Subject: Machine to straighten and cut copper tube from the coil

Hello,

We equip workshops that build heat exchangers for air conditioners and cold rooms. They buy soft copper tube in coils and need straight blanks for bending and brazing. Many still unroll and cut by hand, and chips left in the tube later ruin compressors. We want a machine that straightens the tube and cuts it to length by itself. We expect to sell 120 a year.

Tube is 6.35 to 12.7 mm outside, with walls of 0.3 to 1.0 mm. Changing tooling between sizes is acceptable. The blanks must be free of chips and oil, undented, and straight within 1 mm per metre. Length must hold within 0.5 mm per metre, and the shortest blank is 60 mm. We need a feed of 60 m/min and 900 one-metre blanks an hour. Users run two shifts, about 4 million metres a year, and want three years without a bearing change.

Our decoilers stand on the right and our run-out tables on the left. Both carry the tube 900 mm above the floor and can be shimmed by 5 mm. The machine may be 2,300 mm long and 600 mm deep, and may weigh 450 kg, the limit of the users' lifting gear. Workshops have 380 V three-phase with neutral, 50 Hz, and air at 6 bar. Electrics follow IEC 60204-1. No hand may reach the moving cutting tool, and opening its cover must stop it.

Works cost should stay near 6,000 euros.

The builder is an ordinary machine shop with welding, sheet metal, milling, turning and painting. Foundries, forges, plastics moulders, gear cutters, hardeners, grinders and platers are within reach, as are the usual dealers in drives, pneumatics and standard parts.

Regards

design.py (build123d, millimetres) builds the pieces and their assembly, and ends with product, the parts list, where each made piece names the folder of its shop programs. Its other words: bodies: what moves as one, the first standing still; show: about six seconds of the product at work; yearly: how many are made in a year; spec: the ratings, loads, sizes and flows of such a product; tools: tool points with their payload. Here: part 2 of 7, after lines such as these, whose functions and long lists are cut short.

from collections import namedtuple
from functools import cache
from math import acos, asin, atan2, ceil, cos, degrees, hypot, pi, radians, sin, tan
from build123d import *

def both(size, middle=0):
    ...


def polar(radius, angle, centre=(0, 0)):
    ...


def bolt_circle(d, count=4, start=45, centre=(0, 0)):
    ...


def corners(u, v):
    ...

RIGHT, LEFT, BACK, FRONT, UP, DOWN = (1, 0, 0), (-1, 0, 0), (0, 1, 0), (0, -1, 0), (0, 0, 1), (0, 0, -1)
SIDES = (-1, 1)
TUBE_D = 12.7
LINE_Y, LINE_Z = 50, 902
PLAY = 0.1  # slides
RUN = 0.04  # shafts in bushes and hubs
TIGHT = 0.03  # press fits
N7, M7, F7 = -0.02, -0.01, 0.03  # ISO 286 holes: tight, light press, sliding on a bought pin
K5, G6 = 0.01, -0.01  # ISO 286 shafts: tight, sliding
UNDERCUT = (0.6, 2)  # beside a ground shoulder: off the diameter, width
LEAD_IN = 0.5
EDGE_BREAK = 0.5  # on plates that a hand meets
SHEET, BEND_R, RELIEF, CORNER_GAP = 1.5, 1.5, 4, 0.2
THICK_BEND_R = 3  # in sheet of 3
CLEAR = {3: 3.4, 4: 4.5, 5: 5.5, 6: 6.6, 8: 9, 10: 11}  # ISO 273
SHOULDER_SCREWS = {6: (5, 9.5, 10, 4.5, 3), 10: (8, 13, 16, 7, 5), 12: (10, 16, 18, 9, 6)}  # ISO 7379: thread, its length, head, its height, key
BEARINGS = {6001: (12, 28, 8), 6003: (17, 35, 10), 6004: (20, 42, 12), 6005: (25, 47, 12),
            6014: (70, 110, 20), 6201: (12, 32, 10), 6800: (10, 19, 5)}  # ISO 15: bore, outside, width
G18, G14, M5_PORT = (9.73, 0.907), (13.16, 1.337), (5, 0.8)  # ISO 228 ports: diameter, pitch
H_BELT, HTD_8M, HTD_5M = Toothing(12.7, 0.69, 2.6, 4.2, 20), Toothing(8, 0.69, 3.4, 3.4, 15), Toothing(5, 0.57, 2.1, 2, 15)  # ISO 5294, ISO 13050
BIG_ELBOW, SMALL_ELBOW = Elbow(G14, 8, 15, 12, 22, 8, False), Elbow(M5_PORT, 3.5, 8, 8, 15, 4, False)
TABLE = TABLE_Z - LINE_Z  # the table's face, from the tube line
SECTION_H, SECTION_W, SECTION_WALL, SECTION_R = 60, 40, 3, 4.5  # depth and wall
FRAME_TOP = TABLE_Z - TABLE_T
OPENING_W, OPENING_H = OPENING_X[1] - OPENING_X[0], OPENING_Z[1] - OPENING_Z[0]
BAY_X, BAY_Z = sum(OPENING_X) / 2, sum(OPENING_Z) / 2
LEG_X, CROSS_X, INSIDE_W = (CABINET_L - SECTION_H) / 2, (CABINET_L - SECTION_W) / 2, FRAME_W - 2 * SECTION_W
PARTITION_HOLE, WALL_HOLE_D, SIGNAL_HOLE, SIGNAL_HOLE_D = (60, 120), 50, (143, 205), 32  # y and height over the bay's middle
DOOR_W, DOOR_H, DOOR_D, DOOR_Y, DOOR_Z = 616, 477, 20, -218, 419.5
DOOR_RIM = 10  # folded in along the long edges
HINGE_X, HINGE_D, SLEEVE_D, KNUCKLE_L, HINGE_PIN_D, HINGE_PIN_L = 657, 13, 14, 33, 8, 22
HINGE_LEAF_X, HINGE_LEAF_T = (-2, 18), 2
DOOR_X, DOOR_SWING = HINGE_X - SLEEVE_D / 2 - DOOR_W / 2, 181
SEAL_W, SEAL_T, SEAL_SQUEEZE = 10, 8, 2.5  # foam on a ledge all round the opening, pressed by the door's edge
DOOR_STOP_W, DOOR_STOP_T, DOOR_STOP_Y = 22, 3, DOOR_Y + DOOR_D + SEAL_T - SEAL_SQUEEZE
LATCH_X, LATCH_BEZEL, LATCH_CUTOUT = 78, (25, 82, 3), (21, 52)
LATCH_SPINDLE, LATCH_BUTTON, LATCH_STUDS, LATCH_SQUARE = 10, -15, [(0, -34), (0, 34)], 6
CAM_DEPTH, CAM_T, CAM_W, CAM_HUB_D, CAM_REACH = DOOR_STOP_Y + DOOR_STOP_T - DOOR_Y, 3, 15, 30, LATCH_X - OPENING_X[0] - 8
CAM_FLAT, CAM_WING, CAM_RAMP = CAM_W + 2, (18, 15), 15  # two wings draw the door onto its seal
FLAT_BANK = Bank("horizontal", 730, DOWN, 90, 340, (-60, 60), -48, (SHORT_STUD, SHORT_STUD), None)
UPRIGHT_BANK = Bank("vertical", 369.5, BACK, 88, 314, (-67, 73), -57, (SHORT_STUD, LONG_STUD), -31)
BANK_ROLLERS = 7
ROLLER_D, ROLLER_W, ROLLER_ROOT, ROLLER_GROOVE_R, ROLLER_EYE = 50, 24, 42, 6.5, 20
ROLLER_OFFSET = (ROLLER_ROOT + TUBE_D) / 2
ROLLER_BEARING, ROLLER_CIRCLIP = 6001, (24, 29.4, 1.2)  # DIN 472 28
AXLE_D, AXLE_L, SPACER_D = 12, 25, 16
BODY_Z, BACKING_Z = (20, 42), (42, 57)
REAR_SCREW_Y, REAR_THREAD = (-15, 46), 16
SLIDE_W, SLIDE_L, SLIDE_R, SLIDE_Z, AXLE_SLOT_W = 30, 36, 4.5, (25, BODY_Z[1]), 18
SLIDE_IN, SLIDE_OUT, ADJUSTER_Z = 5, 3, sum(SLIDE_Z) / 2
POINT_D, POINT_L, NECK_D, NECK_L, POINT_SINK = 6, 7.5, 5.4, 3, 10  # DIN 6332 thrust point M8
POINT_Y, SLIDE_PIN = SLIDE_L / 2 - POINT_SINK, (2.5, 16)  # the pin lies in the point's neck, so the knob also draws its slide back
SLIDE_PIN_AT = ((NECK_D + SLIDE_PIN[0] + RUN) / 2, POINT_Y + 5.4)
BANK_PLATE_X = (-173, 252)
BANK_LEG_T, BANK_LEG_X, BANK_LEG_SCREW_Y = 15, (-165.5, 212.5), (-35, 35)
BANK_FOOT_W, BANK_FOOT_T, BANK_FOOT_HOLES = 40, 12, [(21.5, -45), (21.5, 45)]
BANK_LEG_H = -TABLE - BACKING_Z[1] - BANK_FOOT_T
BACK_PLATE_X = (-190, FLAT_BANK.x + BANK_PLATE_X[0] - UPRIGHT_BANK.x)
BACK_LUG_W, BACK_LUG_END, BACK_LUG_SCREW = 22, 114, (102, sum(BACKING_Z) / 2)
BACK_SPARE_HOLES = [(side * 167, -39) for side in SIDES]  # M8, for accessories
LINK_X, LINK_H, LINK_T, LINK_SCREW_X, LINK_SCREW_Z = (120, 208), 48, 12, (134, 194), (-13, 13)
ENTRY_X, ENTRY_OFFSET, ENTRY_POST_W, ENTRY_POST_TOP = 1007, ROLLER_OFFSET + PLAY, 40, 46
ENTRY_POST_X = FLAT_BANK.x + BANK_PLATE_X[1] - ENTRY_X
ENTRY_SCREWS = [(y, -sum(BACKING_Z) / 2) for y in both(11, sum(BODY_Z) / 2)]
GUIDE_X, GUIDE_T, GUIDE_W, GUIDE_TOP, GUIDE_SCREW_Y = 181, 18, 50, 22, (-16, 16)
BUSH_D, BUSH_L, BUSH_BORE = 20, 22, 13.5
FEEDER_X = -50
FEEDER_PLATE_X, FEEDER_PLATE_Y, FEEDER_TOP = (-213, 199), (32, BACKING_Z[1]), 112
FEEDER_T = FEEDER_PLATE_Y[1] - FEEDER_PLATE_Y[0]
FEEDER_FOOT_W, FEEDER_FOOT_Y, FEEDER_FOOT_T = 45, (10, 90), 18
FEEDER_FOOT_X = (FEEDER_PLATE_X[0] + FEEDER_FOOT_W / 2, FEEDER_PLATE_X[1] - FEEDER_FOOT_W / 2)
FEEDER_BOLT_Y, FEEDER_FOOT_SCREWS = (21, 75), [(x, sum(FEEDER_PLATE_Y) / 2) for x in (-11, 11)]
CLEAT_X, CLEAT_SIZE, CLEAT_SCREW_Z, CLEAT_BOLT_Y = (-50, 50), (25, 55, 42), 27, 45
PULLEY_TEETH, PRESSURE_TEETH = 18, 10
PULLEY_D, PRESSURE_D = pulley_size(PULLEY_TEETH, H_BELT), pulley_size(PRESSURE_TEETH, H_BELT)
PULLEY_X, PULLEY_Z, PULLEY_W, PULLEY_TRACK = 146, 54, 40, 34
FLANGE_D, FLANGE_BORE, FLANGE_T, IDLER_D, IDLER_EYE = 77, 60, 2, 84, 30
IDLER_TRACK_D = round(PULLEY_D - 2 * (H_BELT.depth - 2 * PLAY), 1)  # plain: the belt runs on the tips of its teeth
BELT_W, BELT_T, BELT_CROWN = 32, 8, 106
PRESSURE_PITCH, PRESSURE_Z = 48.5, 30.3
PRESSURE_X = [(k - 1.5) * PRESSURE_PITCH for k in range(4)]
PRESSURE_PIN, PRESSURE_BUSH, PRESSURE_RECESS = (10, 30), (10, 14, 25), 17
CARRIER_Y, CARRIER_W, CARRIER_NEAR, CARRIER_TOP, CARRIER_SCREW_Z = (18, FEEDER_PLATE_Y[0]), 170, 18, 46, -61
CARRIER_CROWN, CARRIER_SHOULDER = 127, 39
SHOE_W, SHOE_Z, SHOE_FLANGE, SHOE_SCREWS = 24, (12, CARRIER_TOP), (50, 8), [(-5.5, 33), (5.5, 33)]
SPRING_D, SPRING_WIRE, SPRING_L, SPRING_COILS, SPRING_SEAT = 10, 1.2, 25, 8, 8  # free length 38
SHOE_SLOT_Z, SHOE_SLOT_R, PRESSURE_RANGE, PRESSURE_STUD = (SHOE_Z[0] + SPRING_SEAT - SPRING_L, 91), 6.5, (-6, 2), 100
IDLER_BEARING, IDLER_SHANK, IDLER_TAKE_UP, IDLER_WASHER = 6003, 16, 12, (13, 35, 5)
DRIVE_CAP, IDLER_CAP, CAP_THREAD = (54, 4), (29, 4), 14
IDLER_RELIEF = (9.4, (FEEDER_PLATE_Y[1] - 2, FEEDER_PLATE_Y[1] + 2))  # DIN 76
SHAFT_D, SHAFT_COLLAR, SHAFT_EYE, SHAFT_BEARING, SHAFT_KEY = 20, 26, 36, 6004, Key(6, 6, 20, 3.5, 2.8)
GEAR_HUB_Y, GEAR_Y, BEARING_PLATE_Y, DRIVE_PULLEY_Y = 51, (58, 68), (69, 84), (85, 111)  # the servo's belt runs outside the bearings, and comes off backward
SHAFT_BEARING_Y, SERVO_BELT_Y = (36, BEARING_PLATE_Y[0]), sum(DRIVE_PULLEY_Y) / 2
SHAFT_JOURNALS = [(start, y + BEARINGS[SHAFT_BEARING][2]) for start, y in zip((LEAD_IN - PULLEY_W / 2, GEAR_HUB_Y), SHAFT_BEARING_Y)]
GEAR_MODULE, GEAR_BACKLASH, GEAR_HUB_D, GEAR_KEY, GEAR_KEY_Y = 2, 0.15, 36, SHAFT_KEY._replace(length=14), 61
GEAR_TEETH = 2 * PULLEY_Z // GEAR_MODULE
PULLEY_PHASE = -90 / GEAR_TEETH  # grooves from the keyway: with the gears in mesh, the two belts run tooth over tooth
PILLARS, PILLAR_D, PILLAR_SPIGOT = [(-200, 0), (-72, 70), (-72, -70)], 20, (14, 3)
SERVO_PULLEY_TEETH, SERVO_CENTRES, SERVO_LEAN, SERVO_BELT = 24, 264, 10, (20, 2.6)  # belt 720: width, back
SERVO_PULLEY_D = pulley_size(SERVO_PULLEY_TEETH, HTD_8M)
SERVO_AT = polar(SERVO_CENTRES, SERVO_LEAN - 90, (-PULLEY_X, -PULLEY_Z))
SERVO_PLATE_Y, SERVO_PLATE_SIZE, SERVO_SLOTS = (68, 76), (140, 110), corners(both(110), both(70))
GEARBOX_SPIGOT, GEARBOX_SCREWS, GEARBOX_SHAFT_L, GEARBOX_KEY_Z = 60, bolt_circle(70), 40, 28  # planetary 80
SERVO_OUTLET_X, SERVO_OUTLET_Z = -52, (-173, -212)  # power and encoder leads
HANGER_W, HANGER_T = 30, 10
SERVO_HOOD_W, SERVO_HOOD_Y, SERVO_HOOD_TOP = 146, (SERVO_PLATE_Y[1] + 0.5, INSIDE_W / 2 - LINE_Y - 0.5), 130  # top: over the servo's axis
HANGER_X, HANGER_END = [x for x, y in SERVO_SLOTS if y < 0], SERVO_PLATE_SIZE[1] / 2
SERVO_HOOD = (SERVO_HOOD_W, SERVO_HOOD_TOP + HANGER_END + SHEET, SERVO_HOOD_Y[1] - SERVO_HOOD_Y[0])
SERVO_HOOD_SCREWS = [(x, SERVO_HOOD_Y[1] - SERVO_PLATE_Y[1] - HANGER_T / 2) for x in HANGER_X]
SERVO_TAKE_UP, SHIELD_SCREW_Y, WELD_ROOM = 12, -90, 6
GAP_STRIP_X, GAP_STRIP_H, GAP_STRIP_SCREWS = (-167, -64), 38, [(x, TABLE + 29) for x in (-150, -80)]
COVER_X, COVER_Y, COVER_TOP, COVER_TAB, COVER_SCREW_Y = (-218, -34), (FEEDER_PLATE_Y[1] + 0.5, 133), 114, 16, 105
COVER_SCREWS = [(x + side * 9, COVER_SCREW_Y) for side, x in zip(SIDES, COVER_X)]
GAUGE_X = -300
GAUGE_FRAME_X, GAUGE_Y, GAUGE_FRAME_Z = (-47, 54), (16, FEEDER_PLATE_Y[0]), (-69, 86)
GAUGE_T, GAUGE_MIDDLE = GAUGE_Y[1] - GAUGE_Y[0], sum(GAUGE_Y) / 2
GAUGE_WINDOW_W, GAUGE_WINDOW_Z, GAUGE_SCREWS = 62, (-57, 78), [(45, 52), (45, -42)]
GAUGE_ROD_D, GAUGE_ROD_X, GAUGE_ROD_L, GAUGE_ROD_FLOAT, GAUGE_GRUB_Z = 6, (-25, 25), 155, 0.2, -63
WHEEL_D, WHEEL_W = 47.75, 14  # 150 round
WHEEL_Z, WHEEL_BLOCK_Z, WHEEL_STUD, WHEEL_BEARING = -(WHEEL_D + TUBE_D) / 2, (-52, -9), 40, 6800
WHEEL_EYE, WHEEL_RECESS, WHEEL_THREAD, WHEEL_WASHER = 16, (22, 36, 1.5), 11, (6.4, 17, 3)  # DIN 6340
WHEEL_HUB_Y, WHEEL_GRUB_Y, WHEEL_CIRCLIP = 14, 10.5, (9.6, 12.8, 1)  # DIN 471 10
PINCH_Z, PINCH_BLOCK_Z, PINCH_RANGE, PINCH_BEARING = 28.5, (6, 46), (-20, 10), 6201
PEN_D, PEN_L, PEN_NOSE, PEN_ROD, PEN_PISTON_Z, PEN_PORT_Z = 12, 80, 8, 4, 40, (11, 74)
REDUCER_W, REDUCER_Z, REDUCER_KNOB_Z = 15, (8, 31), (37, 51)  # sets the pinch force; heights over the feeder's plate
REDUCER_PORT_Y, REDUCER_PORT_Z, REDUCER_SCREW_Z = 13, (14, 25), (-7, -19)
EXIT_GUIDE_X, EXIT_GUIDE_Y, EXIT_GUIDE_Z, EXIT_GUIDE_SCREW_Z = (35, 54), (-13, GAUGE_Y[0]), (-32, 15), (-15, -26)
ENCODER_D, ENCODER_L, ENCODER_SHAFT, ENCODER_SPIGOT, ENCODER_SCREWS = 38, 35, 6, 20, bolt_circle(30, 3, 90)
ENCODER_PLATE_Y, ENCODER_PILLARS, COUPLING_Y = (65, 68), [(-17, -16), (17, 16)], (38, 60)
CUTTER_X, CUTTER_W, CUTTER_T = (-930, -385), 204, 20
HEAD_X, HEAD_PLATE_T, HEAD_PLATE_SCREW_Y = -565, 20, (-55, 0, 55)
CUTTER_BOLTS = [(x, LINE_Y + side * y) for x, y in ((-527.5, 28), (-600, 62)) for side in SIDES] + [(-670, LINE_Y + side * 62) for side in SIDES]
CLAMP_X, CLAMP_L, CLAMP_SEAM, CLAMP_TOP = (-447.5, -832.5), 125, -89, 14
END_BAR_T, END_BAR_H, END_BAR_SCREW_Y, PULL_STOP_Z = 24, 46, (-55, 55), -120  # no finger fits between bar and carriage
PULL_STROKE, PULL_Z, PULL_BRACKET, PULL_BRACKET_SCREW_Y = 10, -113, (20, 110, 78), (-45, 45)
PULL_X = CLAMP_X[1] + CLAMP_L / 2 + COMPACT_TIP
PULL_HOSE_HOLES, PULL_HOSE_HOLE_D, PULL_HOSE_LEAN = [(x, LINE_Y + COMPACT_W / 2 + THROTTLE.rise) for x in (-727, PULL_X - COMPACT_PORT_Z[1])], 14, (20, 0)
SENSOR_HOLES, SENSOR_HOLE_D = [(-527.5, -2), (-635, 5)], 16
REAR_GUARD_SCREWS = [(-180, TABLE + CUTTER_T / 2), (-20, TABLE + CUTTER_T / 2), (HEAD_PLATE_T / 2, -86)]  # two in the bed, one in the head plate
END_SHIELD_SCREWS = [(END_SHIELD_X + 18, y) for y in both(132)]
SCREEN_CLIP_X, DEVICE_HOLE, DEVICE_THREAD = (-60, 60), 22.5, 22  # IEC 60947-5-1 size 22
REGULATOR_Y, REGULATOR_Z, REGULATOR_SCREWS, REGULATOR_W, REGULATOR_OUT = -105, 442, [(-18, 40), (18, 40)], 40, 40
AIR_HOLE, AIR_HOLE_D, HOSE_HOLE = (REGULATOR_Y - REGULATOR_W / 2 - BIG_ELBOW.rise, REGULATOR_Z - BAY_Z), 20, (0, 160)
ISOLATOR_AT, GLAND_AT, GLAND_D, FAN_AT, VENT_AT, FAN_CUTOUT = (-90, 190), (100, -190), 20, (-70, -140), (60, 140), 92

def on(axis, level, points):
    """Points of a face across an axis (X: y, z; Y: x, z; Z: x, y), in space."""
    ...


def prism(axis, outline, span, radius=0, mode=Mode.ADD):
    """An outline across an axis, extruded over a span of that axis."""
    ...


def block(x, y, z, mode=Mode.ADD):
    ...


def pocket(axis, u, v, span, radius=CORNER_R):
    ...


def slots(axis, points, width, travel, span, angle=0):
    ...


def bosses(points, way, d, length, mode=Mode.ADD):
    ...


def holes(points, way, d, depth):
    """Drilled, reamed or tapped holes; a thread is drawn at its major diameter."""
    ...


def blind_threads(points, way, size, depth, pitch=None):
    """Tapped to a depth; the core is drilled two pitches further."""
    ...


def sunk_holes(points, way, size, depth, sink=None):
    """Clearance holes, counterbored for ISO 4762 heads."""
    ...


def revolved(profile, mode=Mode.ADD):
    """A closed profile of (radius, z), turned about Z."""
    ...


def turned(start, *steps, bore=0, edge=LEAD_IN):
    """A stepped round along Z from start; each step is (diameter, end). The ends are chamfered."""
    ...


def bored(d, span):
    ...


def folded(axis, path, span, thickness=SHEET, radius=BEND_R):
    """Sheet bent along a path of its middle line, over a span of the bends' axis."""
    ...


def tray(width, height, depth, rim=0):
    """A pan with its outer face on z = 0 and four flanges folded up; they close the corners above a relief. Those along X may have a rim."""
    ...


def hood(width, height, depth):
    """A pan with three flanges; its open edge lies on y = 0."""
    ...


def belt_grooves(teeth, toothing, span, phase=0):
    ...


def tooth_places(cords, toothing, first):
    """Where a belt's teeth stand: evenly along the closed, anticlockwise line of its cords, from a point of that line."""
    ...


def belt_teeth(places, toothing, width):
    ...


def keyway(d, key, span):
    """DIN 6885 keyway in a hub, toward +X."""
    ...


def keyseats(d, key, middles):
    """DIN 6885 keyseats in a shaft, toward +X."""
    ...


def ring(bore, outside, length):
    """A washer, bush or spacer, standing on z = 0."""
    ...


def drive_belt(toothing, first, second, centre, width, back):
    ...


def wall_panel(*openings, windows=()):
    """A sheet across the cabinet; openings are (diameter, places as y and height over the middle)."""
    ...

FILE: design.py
def make_left_wall():
    return wall_panel((CLEAR[5], [(REGULATOR_Y + y, REGULATOR_Z - BAY_Z + z) for y, z in REGULATOR_SCREWS]),
                      (AIR_HOLE_D, [AIR_HOLE]), (WALL_HOLE_D, [HOSE_HOLE]))


def make_right_wall():
    return wall_panel((DEVICE_HOLE, [ISOLATOR_AT]), (GLAND_D + 0.5, [GLAND_AT]), windows=(FAN_AT, VENT_AT))


def make_partition():
    return wall_panel((WALL_HOLE_D, [PARTITION_HOLE]), (SIGNAL_HOLE_D, [SIGNAL_HOLE]))


@cache
def make_back_wall():
    with BuildPart() as part:
        block(both(OPENING_W), both(OPENING_H), (0, SHEET))
    return part.part


@cache
def make_floor_panel():
    with BuildPart() as part:
        block(both(CROSS_X - SECTION_W), both(INSIDE_W), (0, SHEET))
    return part.part


@cache
def ledge_strip(width, height):
    with BuildPart() as part:
        block(both(width), both(height), (0, DOOR_STOP_T))
    return part.part


def make_door_stop():
    """Carries the seal on the latch's side; the cam goes behind it."""
    return ledge_strip(DOOR_STOP_W, OPENING_H)


def make_long_ledge():
    return ledge_strip(OPENING_W - DOOR_STOP_W, SEAL_W)


def make_short_ledge():
    return ledge_strip(SEAL_W, OPENING_H - 2 * SEAL_W)


@cache
def make_door_seal():
    with BuildPart() as part:
        block(both(OPENING_W), both(OPENING_H), (0, SEAL_T))
        block(both(OPENING_W - 2 * SEAL_W), both(OPENING_H - 2 * SEAL_W), (0, SEAL_T), Mode.SUBTRACT)
    return part.part


@cache
def make_door():
    """The latch is toward +X."""
    latch = DOOR_X - LATCH_X
    with BuildPart() as part:
        tray(DOOR_W, DOOR_H, DOOR_D, DOOR_RIM)
        pocket("Z", both(LATCH_CUTOUT[0], latch), both(LATCH_CUTOUT[1]), (0, SHEET), 1)
        holes([(latch + x, y, 0) for x, y in LATCH_STUDS], UP, CLEAR[4], SHEET)
    return part.part


@cache
def make_hinge_pin():
    with BuildPart() as part:
        turned(-KNUCKLE_L, (HINGE_D, 0), (HINGE_PIN_D - 0.3, HINGE_PIN_L), edge=1.5)
    return part.part


@cache
def make_hinge_leaf():
    with BuildPart() as part:
        block(HINGE_LEAF_X, both(KNUCKLE_L - 3), both(HINGE_LEAF_T))
    return part.part


@cache
def make_hinge_sleeve():
    with BuildPart() as part:
        turned(0, (SLEEVE_D, KNUCKLE_L), edge=1)
        bored(HINGE_PIN_D, (0, HINGE_PIN_L + 3))
    return part.part


@cache
def make_latch_body():
    """The door's face is z = 0."""
    width, height, proud = LATCH_BEZEL
    with BuildPart() as part:
        prism("Z", corners(both(width), both(height)), (0, proud), 2)
        prism("Z", corners(both(LATCH_CUTOUT[0] - 0.5), both(LATCH_CUTOUT[1] - 0.5)), (PLAY - CAM_DEPTH, 0), 2)
        bosses(on("Z", 0, LATCH_STUDS), DOWN, 4, 9)
        holes([(0, LATCH_SPINDLE, proud)], DOWN, 10, CAM_DEPTH + proud)
    return part.part


@cache
def make_latch_handle():
    proud = LATCH_BEZEL[2]
    with BuildPart() as part:
        prism("Z", corners(both(17), both(24)), (proud, proud + 9), 3)
        bosses([(0, 0, proud)], DOWN, 10 - PLAY, proud + CAM_DEPTH)
        block(both(LATCH_SQUARE), both(LATCH_SQUARE), (PLAY - CAM_DEPTH - CAM_T, -CAM_DEPTH))
        holes([(0, 0, -CAM_DEPTH - CAM_T)], UP, 4, 12)
    return part.part


@cache
def make_latch_button():
    with BuildPart() as part:
        prism("Z", corners(both(17), both(18)), (0, 3), 3)
    return part.part


@cache
def make_latch_cam():
    """Its face z = 0 bears on the door stop; the wings are bent away from it."""
    (length, width), knee, square = CAM_WING, (CAM_FLAT / 2, CAM_T / 2), both(LATCH_SQUARE + 2 * PLAY)
    tip = polar(width, CAM_RAMP, knee)
    with BuildPart() as part:
        bosses([(0, 0, 0)], UP, CAM_HUB_D, CAM_T)
        block((0, CAM_REACH), both(CAM_W), (0, CAM_T))
        folded("X", [(-tip[0], tip[1]), (-knee[0], knee[1]), knee, tip], (CAM_REACH - length, CAM_REACH), CAM_T, THICK_BEND_R)
        block(square, square, (0, CAM_T), Mode.SUBTRACT)
    return part.part


# ---------------------------------------------------------------- Straightener banks

def roller_row(bank):
    """Each roller's place along the tube, and its side of it."""
    return [((k - BANK_ROLLERS // 2) * bank.pitch / 2, (-1) ** k) for k in range(BANK_ROLLERS)]


def body_screws(bank):
    return [(x, bank.screw_y) for x, side in roller_row(bank) if side > 0]


def rear_screws(bank):
    """Through the plate into the body: along one edge, and at the ends of a seam."""
    row = roller_row(bank)
    return [(x, REAR_SCREW_Y[1]) for x, side in row if side < 0] + [(x, REAR_SCREW_Y[0]) for x, _ in (row[0], row[-1]) if bank.seam]


def slide_rooms(x, side):
    """The spans of a slide's pocket and of its axle's slot."""
    inner, outer = both(SLIDE_L, ROLLER_OFFSET)
    near, far = both(AXLE_SLOT_W, ROLLER_OFFSET)
    return [(both(width, x), (side * start, side * end), z) for width, start, end, z in (
        (SLIDE_W, inner - SLIDE_IN, outer + SLIDE_OUT, SLIDE_Z),
        (AXLE_SLOT_W, near - SLIDE_IN, far + SLIDE_OUT, (BODY_Z[0], SLIDE_Z[0])))]


def bank_body(bank, edges):
    """The slides run in pockets that the plate behind closes."""
    with BuildPart() as part:
        block(both(bank.length), edges, BODY_Z)
        for x, side in roller_row(bank):
            slide, (_, slot, web) = slide_rooms(x, side)
            pocket("Z", *slide, SLIDE_R)
            slots("Z", [(x, sum(slot) / 2)], AXLE_SLOT_W, SLIDE_IN + SLIDE_OUT, web, 90)
            holes([(x, side * ROLLER_OFFSET, ADJUSTER_Z)], (0, side, 0), 8, max(bank.edges))
        sunk_holes(on("Z", BODY_Z[0], body_screws(bank)), UP, 8, BODY_Z[1] - BODY_Z[0])
        blind_threads(on("Z", BODY_Z[1], rear_screws(bank)), DOWN, 8, REAR_THREAD)
    return part.part


def make_horizontal_body():
    return bank_body(FLAT_BANK, FLAT_BANK.edges)


def make_vertical_body():
    return bank_body(UPRIGHT_BANK, (UPRIGHT_BANK.seam, UPRIGHT_BANK.edges[1]))


def make_vertical_bar():
    """Closes the pockets of the upper row, and carries their knobs."""
    return bank_body(UPRIGHT_BANK, (UPRIGHT_BANK.edges[0], UPRIGHT_BANK.seam))


def make_horizontal_plate():
    top, thickness = BACKING_Z[0], BACKING_Z[1] - BACKING_Z[0]
    with BuildPart() as part:
        block(BANK_PLATE_X, FLAT_BANK.edges, BACKING_Z)
        chamfer(part.edges().filter_by(Axis.Z, reverse=True), EDGE_BREAK)
        holes(on("Z", top, body_screws(FLAT_BANK)), UP, 8, thickness)
        sunk_holes(on("Z", BACKING_Z[1], rear_screws(FLAT_BANK)), DOWN, 8, thickness)
        sunk_holes([(x, y, top) for x in BANK_LEG_X for y in BANK_LEG_SCREW_Y], UP, 6, thickness)
        holes([(GUIDE_X, y, top) for y in GUIDE_SCREW_Y], UP, CLEAR[6], thickness)
        blind_threads([(BANK_PLATE_X[1], -y, -z) for y, z in ENTRY_SCREWS], LEFT, 6, 14)
    return part.part


def make_vertical_plate():
    (left, right), (top, bottom) = BACK_PLATE_X, UPRIGHT_BANK.edges
    lug = right - BACK_LUG_W
    with BuildPart() as part:
        prism("Z", [(left, top), (right, top), (right, BACK_LUG_END), (lug, BACK_LUG_END), (lug, bottom), (left, bottom)], BACKING_Z)
        fillet(part.edges().filter_by(Axis.Z).sort_by_distance((lug, bottom, BACKING_Z[0]))[0], 8)
        link = [(LINK_SCREW_X[1] - UPRIGHT_BANK.x, z) for z in LINK_SCREW_Z]
        holes(on("Z", BACKING_Z[0], body_screws(UPRIGHT_BANK) + link + BACK_SPARE_HOLES), UP, 8, BACKING_Z[1] - BACKING_Z[0])
        sunk_holes(on("Z", BACKING_Z[1], rear_screws(UPRIGHT_BANK)), DOWN, 8, BACKING_Z[1] - BACKING_Z[0])
        holes([(lug, *BACK_LUG_SCREW)], RIGHT, CLEAR[8], BACK_LUG_W)
    return part.part


@cache
def make_roller():
    _, seat, width = BEARINGS[ROLLER_BEARING]
    with BuildPart() as part:
        turned(-ROLLER_W / 2, (ROLLER_D, ROLLER_W / 2), bore=ROLLER_EYE, edge=1)
        Torus(ROLLER_ROOT / 2 + ROLLER_GROOVE_R, ROLLER_GROOVE_R, mode=Mode.SUBTRACT)
        bored(seat + N7, (-width / 2, ROLLER_W / 2))  # housing seat 6001
        bored(ROLLER_CIRCLIP[1], (width / 2, width / 2 + ROLLER_CIRCLIP[2] + PLAY))  # DIN 472 groove
    return part.part


@cache
def make_roller_slide():
    with BuildPart() as part:
        prism("Z", corners(both(SLIDE_W - PLAY), both(SLIDE_L)), (SLIDE_Z[0], SLIDE_Z[1] - PLAY), SLIDE_R + 0.5)
        bored(SHOULDER_SCREWS[AXLE_D][0], SLIDE_Z)
        for d, depth in ((POINT_D + PLAY, POINT_SINK), (CLEAR[8], POINT_SINK - POINT_L + LEAD_IN)):
            holes([(0, SLIDE_L / 2, ADJUSTER_Z)], FRONT, d, depth)
        holes([(*SLIDE_PIN_AT, SLIDE_Z[0])], UP, SLIDE_PIN[0] + M7, SLIDE_Z[1] - SLIDE_Z[0])
    return part.part


def make_roller_spacer():
    return ring(AXLE_D + PLAY, SPACER_D, SLIDE_Z[0] - ROLLER_SEAT[1])


def make_entry_spacer():
    return ring(AXLE_D + PLAY, SPACER_D, BODY_Z[0] - ROLLER_SEAT[1])


@cache
def make_bank_leg():
    drop, y = BACK_LUG_SCREW
    with BuildPart() as part:
        block(both(BANK_LEG_T), FLAT_BANK.edges, (0, BANK_LEG_H))
        blind_threads([(0, y, BANK_LEG_H) for y in BANK_LEG_SCREW_Y], DOWN, 6, 15)
        holes([(-BANK_LEG_T / 2, y, BANK_LEG_H + BACKING_Z[1] - drop)], RIGHT, 8, BANK_LEG_T)
    return part.part


@cache
def make_bank_foot():
    with BuildPart() as part:
        block((-BANK_LEG_T / 2, BANK_FOOT_W - BANK_LEG_T / 2), FLAT_BANK.edges, (0, BANK_FOOT_T))
        holes(on("Z", 0, BANK_FOOT_HOLES), UP, CLEAR[8], BANK_FOOT_T)
    return part.part


def make_bank_link():
    with BuildPart() as part:
        block((0, LINK_X[1] - LINK_X[0]), both(LINK_H), (0, LINK_T))
        holes([(x - LINK_X[0], z, 0) for x in LINK_SCREW_X for z in LINK_SCREW_Z], UP, CLEAR[8], LINK_T)
    return part.part


def make_entry_post():
    axles = [(0, BODY_Z[0], side * ENTRY_OFFSET) for side in SIDES]
    with BuildPart() as part:
        block((ENTRY_POST_X, ENTRY_POST_X + ENTRY_POST_W), BODY_Z, (-BACKING_Z[1], ENTRY_POST_TOP))
        holes(axles, BACK, SHOULDER_SCREWS[AXLE_D][0], BODY_Z[1] - BODY_Z[0])
        holes(axles, BACK, AXLE_D, 2)
        holes(on("X", ENTRY_POST_X, ENTRY_SCREWS), RIGHT, CLEAR[6], ENTRY_POST_W)
    return part.part


def make_entry_guide():
    with BuildPart() as part:
        block(both(GUIDE_T), both(GUIDE_W), (-BACKING_Z[0], GUIDE_TOP))
        holes([(-GUIDE_T / 2, 0, 0)], RIGHT, BUSH_D, GUIDE_T)
        bored(6, (0, GUIDE_TOP))
        blind_threads([(0, y, -BACKING_Z[0]) for y in GUIDE_SCREW_Y], UP, 6, 14)
    return part.part


@cache
def tube_bush(length):
    """The bell mouth is at +Z."""
    (back, mouth), outside, bore = both(length), (BUSH_D - RUN) / 2, BUSH_BORE / 2
    with BuildPart() as part:
        turned(back, (2 * outside, mouth), bore=BUSH_BORE)
        revolved([(0, mouth - 6), (bore, mouth - 6), (bore + 1.8, mouth), (0, mouth)], Mode.SUBTRACT)
    return part.part


def make_guide_bush():
    return tube_bush(BUSH_L)


# ---------------------------------------------------------------- Belt feeder

def pillar_seats(face, way):
    d, length = PILLAR_SPIGOT
    holes(on("Y", face, PILLARS), way, d, length + LEAD_IN)


def make_feeder_plate():
    (front, back), bottom = FEEDER_PLATE_Y, TABLE + FEEDER_FOOT_T
    shafts, idlers = ([(x, side * PULLEY_Z) for side in SIDES] for x in (-PULLEY_X, PULLEY_X))
    seat = BEARINGS[SHAFT_BEARING][1]
    with BuildPart() as part:
        block(FEEDER_PLATE_X, FEEDER_PLATE_Y, (bottom, FEEDER_TOP))
        chamfer(part.edges().filter_by(Axis.Y, reverse=True), EDGE_BREAK)
        holes(on("Y", front, shafts), BACK, SHAFT_EYE, FEEDER_T)
        holes(on("Y", SHAFT_BEARING_Y[0], shafts), BACK, seat + M7, FEEDER_T)  # housing seats 6004
        slots("Y", idlers, IDLER_SHANK, IDLER_TAKE_UP, FEEDER_PLATE_Y)
        holes(on("Y", PLATE_MIDDLE, idlers), RIGHT, CLEAR[8], FEEDER_PLATE_X[1] - PULLEY_X)
        pocket("Y", both(SHOE_W), SHOE_SLOT_Z, FEEDER_PLATE_Y, SHOE_SLOT_R)
        holes([(0, PLATE_MIDDLE, FEEDER_TOP)], DOWN, 10, FEEDER_TOP - SHOE_SLOT_Z[1])
        holes([(x, front, CARRIER_SCREW_Z) for x in CLEAT_X], BACK, 10, FEEDER_T)
        sunk_holes([(x, front, TABLE + CLEAT_SCREW_Z) for x in CLEAT_X], BACK, 8, FEEDER_T)
        blind_threads([(foot + x, y, bottom) for foot in FEEDER_FOOT_X for x, y in FEEDER_FOOT_SCREWS], UP, 8, 16)
        blind_threads(on("Y", back, PILLARS + [(LINK_SCREW_X[0] - FEEDER_X, z) for z in LINK_SCREW_Z]), FRONT, 8, 16)
        pillar_seats(back, FRONT)
        holes([(GAUGE_X - FEEDER_X + x, front, z) for x, z in GAUGE_SCREWS], BACK, 8, FEEDER_T)
        blind_threads(on("Y", back, GAP_STRIP_SCREWS), FRONT, 5, 11)
        blind_threads([(FEEDER_PLATE_X[0], PLATE_MIDDLE, FEEDER_TOP + z) for z in REDUCER_SCREW_Z], RIGHT, 4, 9)
    return part.part


@cache
def make_feeder_foot():
    with BuildPart() as part:
        block(both(FEEDER_FOOT_W), FEEDER_FOOT_Y, (0, FEEDER_FOOT_T))
        holes([(0, y, 0) for y in FEEDER_BOLT_Y], UP, CLEAR[10], FEEDER_FOOT_T)
        sunk_holes(on("Z", 0, FEEDER_FOOT_SCREWS), UP, 8, FEEDER_FOOT_T)
    return part.part


@cache
def make_feeder_cleat():
    width, depth, height = CLEAT_SIZE
    with BuildPart() as part:
        block(both(width), (0, depth), (0, height))
        blind_threads([(0, 0, CLEAT_SCREW_Z)], BACK, 8, 17)
        holes([(0, CLEAT_BOLT_Y, 0)], UP, CLEAR[8], height)
    return part.part


def make_lower_carrier():
    front, thickness = CARRIER_Y[0], CARRIER_Y[1] - CARRIER_Y[0]
    with BuildPart() as part:
        block(both(CARRIER_W), CARRIER_Y, (CARRIER_SCREW_Z - 15, -CARRIER_NEAR))
        holes([(x, front, -PRESSURE_Z) for x in PRESSURE_X], BACK, 8, thickness)
        sunk_holes([(x, front, CARRIER_SCREW_Z) for x in CLEAT_X], BACK, 10, thickness, 10)
    return part.part


def make_upper_carrier():
    front, thickness = CARRIER_Y[0], CARRIER_Y[1] - CARRIER_Y[0]
    with BuildPart() as part:
        block(both(CARRIER_W), CARRIER_Y, (CARRIER_NEAR, CARRIER_SHOULDER))
        block(both(CARRIER_CROWN), CARRIER_Y, (CARRIER_SHOULDER, CARRIER_TOP))
        holes([(x, front, PRESSURE_Z) for x in PRESSURE_X], BACK, 8, thickness)
        holes(on("Y", front, SHOE_SCREWS), BACK, 6, thickness)
    return part.part


def make_carrier_shoe():
    (front, back), (width, thickness) = FEEDER_PLATE_Y, SHOE_FLANGE
    with BuildPart() as part:
        block(both(SHOE_W - PLAY), (front, back + PLAY), SHOE_Z)
        block(both(width), (back + PLAY, back + thickness), SHOE_Z)
        holes(on("Y", front, SHOE_SCREWS), BACK, CLEAR[6], FEEDER_T + thickness)
        holes([(0, PLATE_MIDDLE, SHOE_Z[0])], UP, SPRING_D + 1, SPRING_SEAT)
    return part.part


@cache
def make_pressure_roller():
    front, back = -PULLEY_TRACK / 2, CARRIER_Y[0] - PLAY
    with BuildPart() as part:
        turned(front, (PRESSURE_D, back), bore=PRESSURE_BUSH[1], edge=0)
        belt_grooves(PRESSURE_TEETH, H_BELT, (front, back))
        bored(PRESSURE_RECESS, (front, CARRIER_Y[0] - PRESSURE_PIN[1] + PLAY))
    return part.part


@cache
def make_drive_pulley():
    width, track = both(PULLEY_W), both(PULLEY_TRACK)
    spigot = FLANGE_BORE + 3 * TIGHT
    with BuildPart() as part:
        turned(width[0], (spigot, track[0]), (PULLEY_D, track[1]), (spigot, width[1]), bore=SHAFT_D)
        belt_grooves(PULLEY_TEETH, H_BELT, track, PULLEY_PHASE)
        keyway(SHAFT_D, SHAFT_KEY, width)  # keyed hub 20
    return part.part


def make_pulley_flange():
    return ring(FLANGE_BORE, FLANGE_D, FLANGE_T)


@cache
def make_drive_cap():
    with BuildPart() as part:
        turned(0, DRIVE_CAP, bore=CLEAR[6], edge=1)
    return part.part


def feed_shaft(*stub):
    (nose, front), (back, tail), d, (under, width) = *SHAFT_JOURNALS, SHAFT_D + K5, UNDERCUT
    turned(nose, (d, front - width), (SHAFT_D - under, front), (SHAFT_COLLAR, back), (SHAFT_D - under, back + width), (d, tail), *stub)
    keyseats(SHAFT_D, SHAFT_KEY, [0])  # keyed shaft 20
    keyseats(SHAFT_D, GEAR_KEY, [GEAR_KEY_Y])
    blind_threads([(0, 0, nose)], UP, 6, CAP_THREAD)


def make_drive_shaft():
    """The lower shaft; its stub takes the servo's belt."""
    (under, width), tail = UNDERCUT, SHAFT_JOURNALS[1][1]
    with BuildPart() as part:
        feed_shaft((SHAFT_D - under, tail + width), (SHAFT_D + G6, DRIVE_PULLEY_Y[1]))
        keyseats(SHAFT_D, SHAFT_KEY, [SERVO_BELT_Y])
    return part.part


def make_upper_shaft():
    with BuildPart() as part:
        feed_shaft()
    return part.part


def make_pulley_spacer():
    return ring(SHAFT_D + PLAY, SHAFT_COLLAR, SHAFT_BEARING_Y[0] - PULLEY_W / 2)


@cache
def make_feed_gear():
    pitch_r = GEAR_MODULE * GEAR_TEETH / 2
    base_r, root_r, tip_r = pitch_r * cos(radians(20)), pitch_r - 1.25 * GEAR_MODULE, pitch_r + GEAR_MODULE
    step = 360 / GEAR_TEETH

    def involute(r):
        return tan(acos(base_r / r)) - acos(base_r / r)

    def flank(r, tooth, side):
        half = (pi * GEAR_MODULE / 2 - GEAR_BACKLASH) / (2 * pitch_r) + involute(pitch_r) - involute(r)
        return polar(r, tooth * step + side * degrees(half))

    with BuildPart() as part:
        with BuildSketch(Plane.XY.offset(GEAR_Y[0])):
            with BuildLine():
                for k in range(GEAR_TEETH):
                    ThreePointArc(*[flank(r, k, -1) for r in (root_r, pitch_r, tip_r)])
                    ThreePointArc(flank(tip_r, k, -1), polar(tip_r, k * step), flank(tip_r, k, 1))
                    ThreePointArc(*[flank(r, k, 1) for r in (tip_r, pitch_r, root_r)])
                    Line(flank(root_r, k, 1), flank(root_r, k + 1, -1))
            make_face()
        extrude(amount=GEAR_Y[1] - GEAR_Y[0])
        turned(GEAR_HUB_Y, (GEAR_HUB_D, GEAR_Y[1]), (SHAFT_COLLAR, SHAFT_BEARING_Y[1]))
        bored(SHAFT_D, (GEAR_HUB_Y, SHAFT_BEARING_Y[1]))
        keyway(SHAFT_D, GEAR_KEY, (GEAR_HUB_Y, SHAFT_BEARING_Y[1]))  # keyed hub 20
    return part.part


def make_bearing_plate():
    (front, back), (_, seat, width) = BEARING_PLATE_Y, BEARINGS[SHAFT_BEARING]
    shafts = [(-PULLEY_X, front, side * PULLEY_Z) for side in SIDES]
    with BuildPart() as part:
        prism("Y", corners((PILLARS[0][0] - 12, PILLARS[1][0] + 12), both(170)), BEARING_PLATE_Y, 8)
        holes(shafts, BACK, SHAFT_EYE, back - front)
        holes(shafts, BACK, seat + M7, width)  # housing seats 6004
        holes(on("Y", front, PILLARS), BACK, CLEAR[8], back - front)
        pillar_seats(front, BACK)
    return part.part


@cache
def make_gear_pillar():
    """Its spigots bring the two plates' bearing seats into line."""
    (d, spigot), length = PILLAR_SPIGOT, BEARING_PLATE_Y[0] - FEEDER_PLATE_Y[1]
    with BuildPart() as part:
        turned(-spigot, (d - RUN, 0), (PILLAR_D, length), (d - RUN, length + spigot), bore=CLEAR[8])
    return part.part


@cache
def make_idler():
    (_, seat, depth), width, track = BEARINGS[IDLER_BEARING], both(PULLEY_W), both(PULLEY_TRACK)
    with BuildPart() as part:
        turned(width[0], (IDLER_D, track[0]), (IDLER_TRACK_D, track[1]), (IDLER_D, width[1]), bore=IDLER_EYE)
        for z in IDLER_SEATS:
            bored(seat + N7, (z, z + depth))  # housing seats 6003
    return part.part


@cache
def make_idler_axle():
    (front, back), nose, (neck, relief) = FEEDER_PLATE_Y, LEAD_IN - PULLEY_W / 2, IDLER_RELIEF
    with BuildPart() as part:
        turned(nose, (BEARINGS[IDLER_BEARING][0] + G6, PULLEY_W / 2), (22, PULLEY_W / 2 + 2), (34, front),
               (IDLER_SHANK - PLAY, relief[0]), (neck, relief[1]), (12, back + 19), edge=1)
        blind_threads([(0, 0, nose)], UP, 6, CAP_THREAD)
        holes([(-IDLER_SHANK / 2, 0, PLATE_MIDDLE)], RIGHT, 8, IDLER_SHANK)
    return part.part


def make_idler_spacer():
    bore, _, width = BEARINGS[IDLER_BEARING]
    return ring(bore + PLAY, 22, PULLEY_W - 2 * width)


@cache
def make_idler_cap():
    with BuildPart() as part:
        turned(0, (22, 1), IDLER_CAP, bore=CLEAR[6])
    return part.part


def feed_belt_line(height):
    """A closed line at a height over pulleys and rollers. Y points away from the tube; the slack run arches."""
    big, small = PULLEY_D / 2 + height, PRESSURE_D / 2 + height
    pulley, roller = (PULLEY_X, PULLEY_Z), (PRESSURE_X[-1], PRESSURE_Z)
    dx, dy = pulley[0] - roller[0], pulley[1] - roller[1]
    ramp = degrees(atan2(dy, dx) - asin((big - small) / hypot(dx, dy))) - 90
    rise = BELT_CROWN - PULLEY_D / 2 - PULLEY_Z
    leave = degrees(atan2((PULLEY_X ** 2 - rise ** 2) / (2 * rise), PULLEY_X))
    right = [polar(small, -90, roller), polar(small, (ramp - 90) / 2, roller), polar(small, ramp, roller),
             polar(big, ramp, pulley), polar(big, 0, pulley), polar(big, leave, pulley)]
    left = [(-x, y) for x, y in reversed(right)]
    with BuildLine(mode=Mode.PRIVATE) as line:
        Line(left[5], right[0])
        ThreePointArc(*right[:3])
        Line(right[2], right[3])
        ThreePointArc(*right[3:])
        ThreePointArc(right[5], (0, BELT_CROWN + height), left[0])
        ThreePointArc(*left[:3])
        Line(left[2], left[3])
        ThreePointArc(*left[3:])
    return line.wire()


@cache
def feed_belt_teeth():
    groove = polar(PULLEY_D / 2 + H_BELT.cord, 180 + PULLEY_PHASE, (-PULLEY_X, PULLEY_Z))
    return tooth_places(feed_belt_line(H_BELT.cord), H_BELT, groove)


def pressure_phase(x):
    """The turn that puts the lower pressure roller at x in mesh with its belt."""
    ahead = min((tooth.position.X - x for tooth in feed_belt_teeth() if tooth.position.Y < PRESSURE_Z), key=abs)
    return ahead / H_BELT.pitch * 360 / PRESSURE_TEETH - 90


@cache
def make_feed_belt():
    """Its rubber back has a seat for the tube."""
    path, teeth = feed_belt_line(0), feed_belt_teeth()
    with BuildPart() as part:
        with BuildSketch(Plane.YZ.offset(PRESSURE_X[0])):
            with Locations((PRESSURE_Z - (PRESSURE_D + BELT_T) / 2, 0)):
                Rectangle(BELT_T, BELT_W)
            Circle(TUBE_D / 2, mode=Mode.SUBTRACT)
        sweep(path=path)
        belt_teeth(teeth, H_BELT, BELT_W)
    return part.part


def make_servo_belt():
    return drive_belt(HTD_8M, SERVO_PULLEY_D, SERVO_PULLEY_D, polar(SERVO_CENTRES, 90 - SERVO_LEAN), *SERVO_BELT)


@cache
def make_servo_pulley():
    width = DRIVE_PULLEY_Y[1] - DRIVE_PULLEY_Y[0]
    with BuildPart() as part:
        turned(0, (66, 2), (SERVO_PULLEY_D, width - 2), (66, width), bore=SHAFT_D)
        belt_grooves(SERVO_PULLEY_TEETH, HTD_8M, (2, width - 2))
        keyway(SHAFT_D, SHAFT_KEY, (0, width))
        holes([(0, 0, width / 2)], BACK, 6, SERVO_PULLEY_D / 2)
    return part.part

def make_servo_plate():
    with BuildPart() as part:
        prism("Z", corners(*map(both, SERVO_PLATE_SIZE)), (0, SERVO_PLATE_T), 5)
        bored(GEARBOX_SPIGOT, (0, SERVO_PLATE_T))  # planetary 80 mount
        holes(on("Z", 0, GEARBOX_SCREWS), UP, CLEAR[6], SERVO_PLATE_T)
        slots("Z", SERVO_SLOTS, CLEAR[8], SERVO_TAKE_UP, (0, SERVO_PLATE_T), 90)
    return part.part


@cache
def make_servo_hanger():
    """Its origin is level with the servo's axis; -Y points up."""
    with BuildPart() as part:
        block(both(HANGER_W), (SERVO_AT[1] + LINE_Z - FRAME_TOP, HANGER_END), (0, HANGER_T))
        holes([(0, y, 0) for x, y in SERVO_SLOTS if x > 0], UP, 8, HANGER_T)
        holes([(0, SHIELD_SCREW_Y, 0)], UP, 5, HANGER_T)
        blind_threads([(0, HANGER_END, HANGER_T / 2)], FRONT, 4, 9)
    return part.part


def make_servo_hood():
    """Closes round the servo's belt from behind."""
    with BuildPart() as part:
        hood(*SERVO_HOOD)
        holes(on("Y", -SERVO_HOOD[1], SERVO_HOOD_SCREWS), BACK, CLEAR[4], SHEET)
    return part.part


def make_servo_shield():
    """Closes the hood's front above the servo's plate; -Y points up."""
    above = -(SERVO_PLATE_SIZE[1] + SERVO_TAKE_UP) / 2 - 1
    with BuildPart() as part:
        prism("Z", corners(both(SERVO_HOOD_W), (WELD_ROOM - SERVO_HOOD_TOP, above)), (0, SHEET), 2)
        holes([(x, SHIELD_SCREW_Y, 0) for x in HANGER_X], UP, CLEAR[5], SHEET)
    return part.part


def make_gap_strip():
    """Keeps fingers from the belt behind the gap under the feeder's plate."""
    back = FEEDER_PLATE_Y[1]
    with BuildPart() as part:
        prism("Y", corners(GAP_STRIP_X, (TABLE + 1, TABLE + GAP_STRIP_H)), (back, back + SHEET), 2)
        holes(on("Y", back, GAP_STRIP_SCREWS), BACK, CLEAR[5], SHEET)
    return part.part


def make_servo_case():
    """Gearbox and motor; the mounting face is z = 0."""
    frame, gearbox, motor, encoder = 80, -78, -195, -230
    with BuildPart() as part:
        turned(gearbox, (frame - 1, 0), (GEARBOX_SPIGOT - RUN, 3))
        prism("Z", corners(both(frame), both(frame)), (motor, gearbox), 9)
        turned(encoder, (frame - 6, motor + 3), edge=3)
        for z in SERVO_OUTLET_Z:
            block((SERVO_OUTLET_X, -frame / 4), both(20), both(20, z))
        holes(on("Z", 0, GEARBOX_SCREWS), DOWN, 6, 12)
        bored(SHAFT_D + PLAY, (-30, 3))
    return part.part


def make_servo_shaft():
    with BuildPart() as part:
        turned(-30, (SHAFT_D, GEARBOX_SHAFT_L))
        keyseats(SHAFT_D, SHAFT_KEY, [GEARBOX_KEY_Z])
    return part.part


def make_gear_cover():
    (left, right), (front, back), half, bend = COVER_X, COVER_Y, SHEET / 2, SHEET + BEND_R
    with BuildPart() as part:
        folded("Z", [(left + half, front), (left + half, back - half), (right - half, back - half), (right - half, front)], (TABLE + bend + 1, COVER_TOP - bend))
        folded("X", [(front, COVER_TOP - half), (back - half, COVER_TOP - half), (back - half, 0)], (left + bend, right - bend))
        for side, x in zip(SIDES, COVER_X):
            wall = x - side * half
            folded("Y", [(wall, 0), (wall, TABLE + half), (x + side * COVER_TAB, TABLE + half)], (front, back - 2 * bend))
        holes(on("Z", TABLE, COVER_SCREWS), UP, CLEAR[5], SHEET)
    return part.part


# ---------------------------------------------------------------- Measuring unit

def make_measuring_frame():
    """The upper bar locates the rods; in the lower one they find their own line before they are clamped."""
    (front, back), (bottom, top) = GAUGE_Y, GAUGE_FRAME_Z
    with BuildPart() as part:
        block(GAUGE_FRAME_X, GAUGE_Y, GAUGE_FRAME_Z)
        pocket("Y", both(GAUGE_WINDOW_W), GAUGE_WINDOW_Z, GAUGE_Y)
        holes([(x, GAUGE_MIDDLE, top) for x in GAUGE_ROD_X], DOWN, GAUGE_ROD_D + F7, top)
        holes([(x, GAUGE_MIDDLE, bottom) for x in GAUGE_ROD_X], UP, GAUGE_ROD_D + GAUGE_ROD_FLOAT, -bottom)
        holes([(x, front, GAUGE_GRUB_Z) for x in GAUGE_ROD_X], BACK, 4, GAUGE_T)
        holes([(0, GAUGE_MIDDLE, top)], DOWN, 8, top - bottom)  # M8 x 1 for the cylinder above, M8 for the knob below
        holes(on("Y", front, GAUGE_SCREWS), BACK, CLEAR[8], GAUGE_T)
        sunk_holes([(EXIT_BUSH_X, back, z) for z in EXIT_GUIDE_SCREW_Z], FRONT, 4, GAUGE_T)
    return part.part


@cache
def make_measuring_rod():
    with BuildPart() as part:
        turned(0, (GAUGE_ROD_D, GAUGE_ROD_L))
    return part.part


def gauge_block(span):
    block(both(GAUGE_WINDOW_W - 1), GAUGE_Y, span)
    holes([(x, GAUGE_MIDDLE, span[0]) for x in GAUGE_ROD_X], UP, GAUGE_ROD_D + F7, span[1] - span[0])


def make_wheel_block():
    with BuildPart() as part:
        gauge_block(WHEEL_BLOCK_Z)
        holes([(0, GAUGE_Y[0], WHEEL_Z)], BACK, BEARINGS[WHEEL_BEARING][1] + M7, GAUGE_T)  # housing seat 6800 for both bearings
        blind_threads([(x, GAUGE_Y[1], WHEEL_Z - y) for x, y in ENCODER_PILLARS], FRONT, 4, 11)
    return part.part


def make_wheel_spacer():
    """Lies between the outer rings."""
    _, seat, width = BEARINGS[WHEEL_BEARING]
    return ring(WHEEL_EYE, seat - PLAY, GAUGE_T - 2 * width)


def make_pinch_block():
    with BuildPart() as part:
        gauge_block(PINCH_BLOCK_Z)
        holes([(0, GAUGE_Y[0], PINCH_Z)], BACK, SHOULDER_SCREWS[AXLE_D][0], GAUGE_T)
        blind_threads([(0, GAUGE_MIDDLE, PINCH_BLOCK_Z[1])], DOWN, PEN_ROD, 9.2)
    return part.part


def make_pinch_spacer():
    return ring(AXLE_D + PLAY, SPACER_D, GAUGE_Y[0] - PINCH_SEAT[1])


def make_measuring_wheel():
    (front, back), (hub, rim, recess) = both(WHEEL_W), WHEEL_RECESS
    with BuildPart() as part:
        turned(front, (WHEEL_D, back), (hub, WHEEL_HUB_Y), bore=BEARINGS[WHEEL_BEARING][0])
        revolved(corners((hub / 2, rim / 2), (front, front + recess)), Mode.SUBTRACT)
        holes([(0, 0, WHEEL_GRUB_Y)], BACK, 4, 11)
    return part.part


def make_wheel_shaft():
    d, nose, (groove, _, clip) = BEARINGS[WHEEL_BEARING][0], LEAD_IN - WHEEL_W / 2, WHEEL_CIRCLIP
    with BuildPart() as part:
        turned(nose, (d - RUN / 2, WHEEL_HUB_Y), (12.5, GAUGE_Y[0]), (d + K5, GAUGE_Y[1]), (groove, GAUGE_Y[1] + clip + PLAY),
               (d + G6, GAUGE_Y[1] + 4), (ENCODER_SHAFT, COUPLING_Y[0] + 8))
        blind_threads([(0, 0, nose)], UP, 6, WHEEL_THREAD)
    return part.part


def make_exit_guide():
    with BuildPart() as part:
        block(EXIT_GUIDE_X, EXIT_GUIDE_Y, EXIT_GUIDE_Z)
        holes([(EXIT_GUIDE_X[0], 0, 0)], RIGHT, BUSH_D, BUSH_L)
        holes([(EXIT_BUSH_X, 0, 0)], UP, 5, EXIT_GUIDE_Z[1])
        blind_threads([(EXIT_BUSH_X, EXIT_GUIDE_Y[1], z) for z in EXIT_GUIDE_SCREW_Z], FRONT, 4, 11)
    return part.part


def make_encoder_plate():
    thickness = ENCODER_PLATE_Y[1] - ENCODER_PLATE_Y[0]
    with BuildPart() as part:
        prism("Z", corners(both(48), both(46)), (0, thickness), 4)
        bored(ENCODER_SPIGOT + 2 * PLAY, (0, thickness))
        holes(on("Z", 0, ENCODER_SCREWS), UP, CLEAR[3], thickness)
        holes(on("Z", 0, ENCODER_PILLARS), UP, CLEAR[4], thickness)
    return part.part


def make_encoder_pillar():
    return ring(CLEAR[4], 8, ENCODER_PLATE_Y[0] - GAUGE_Y[1])


def make_encoder_case():
    with BuildPart() as part:
        turned(-4, (ENCODER_SPIGOT, 0), (ENCODER_D, ENCODER_L))
        bored(ENCODER_SHAFT + PLAY, (-4, 12))
        holes(on("Z", 0, ENCODER_SCREWS), UP, 3, 7)
    return part.part


def make_encoder_shaft():
    with BuildPart() as part:
        turned(-16, (ENCODER_SHAFT, 12))
    return part.part


def make_pinch_cylinder():
    """Stands on z = 0, the rod downward."""
    with BuildPart() as part:
        turned(-PEN_NOSE, (8, 0), (PEN_D - 1, PEN_L - 1))
        for span in ((0, 17), (PEN_L - 12, PEN_L)):
            prism("Z", corners(both(PEN_D), both(PEN_D)), span, 2)
        bored(PEN_ROD + PLAY, (-PEN_NOSE, PEN_PISTON_Z - PINCH_RANGE[0]))
        holes([(PEN_D / 2, 0, z) for z in PEN_PORT_Z], LEFT, M5_PORT[0], 3.7)
    return part.part


def make_pinch_rod():
    with BuildPart() as part:
        turned(PINCH_BLOCK_Z[1] - 8 - GAUGE_FRAME_Z[1], (PEN_ROD, PEN_PISTON_Z))
    return part.part


def make_pinch_regulator():
    """Its bracket lies against x = 0; the ports are toward +Y."""
    (bottom, top), (neck, crown) = REDUCER_Z, REDUCER_KNOB_Z
    ports = [(0, REDUCER_PORT_Y, z) for z in REDUCER_PORT_Z]
    with BuildPart() as part:
        prism("Z", corners(both(REDUCER_W), both(REDUCER_W)), REDUCER_Z, 2)
        turned(top, (9, neck), (REDUCER_W, crown))
        holes(on("Z", neck, bolt_circle(REDUCER_W + 1, 8)), UP, 3, crown - neck)
        block((-SHEET, 0), both(REDUCER_W), (REDUCER_SCREW_Z[1] - 6, bottom))
        holes([(0, 0, z) for z in REDUCER_SCREW_Z], LEFT, CLEAR[4], SHEET)
        bosses(ports, FRONT, SMALL_ELBOW.body, REDUCER_PORT_Y)
        holes(ports, FRONT, SMALL_ELBOW.hose, 10)
    return part.part


# ---------------------------------------------------------------- Cutter bed and clamps

def inlet_base_screws(shift=0):
    return [(shift + x, 0) for x in both(80)]


def bed_screws():
    """From below, into the head plate and the inlet clamp."""
    return [(HEAD_PLATE_T / 2, y) for y in HEAD_PLATE_SCREW_Y] + inlet_base_screws(CLAMP_X[0] - HEAD_X)


def make_cutter_bed():
    """Its origin is on the table, under the head plate's left face."""
    bolts, hoses, leads = ([(x - HEAD_X, y - LINE_Y, 0) for x, y in points] for points in (CUTTER_BOLTS, PULL_HOSE_HOLES, SENSOR_HOLES))
    left, right = (x - HEAD_X for x in CUTTER_X)
    with BuildPart() as part:
        block((left, right), both(CUTTER_W), (0, CUTTER_T))
        chamfer(part.edges().filter_by(Axis.Z, reverse=True), EDGE_BREAK)
        holes(bolts, UP, CLEAR[10], CUTTER_T)
        holes(hoses, UP, PULL_HOSE_HOLE_D, CUTTER_T)
        holes(leads, UP, SENSOR_HOLE_D, CUTTER_T)
        sunk_holes(on("Z", 0, bed_screws()), UP, 10, CUTTER_T)
        holes([(left + END_BAR_T / 2, y, 0) for y in END_BAR_SCREW_Y], UP, 8, CUTTER_T)
        holes([(PULL_X - HEAD_X + PULL_BRACKET[0] / 2, y, 0) for y in PULL_BRACKET_SCREW_Y], UP, 8, CUTTER_T)
        blind_threads([(x, CUTTER_W / 2, z - TABLE) for x, z in REAR_GUARD_SCREWS[:2]], FRONT, 5, 11)
        holes(on("Z", 0, END_SHIELD_SCREWS), UP, 5, CUTTER_T)
    return part.part
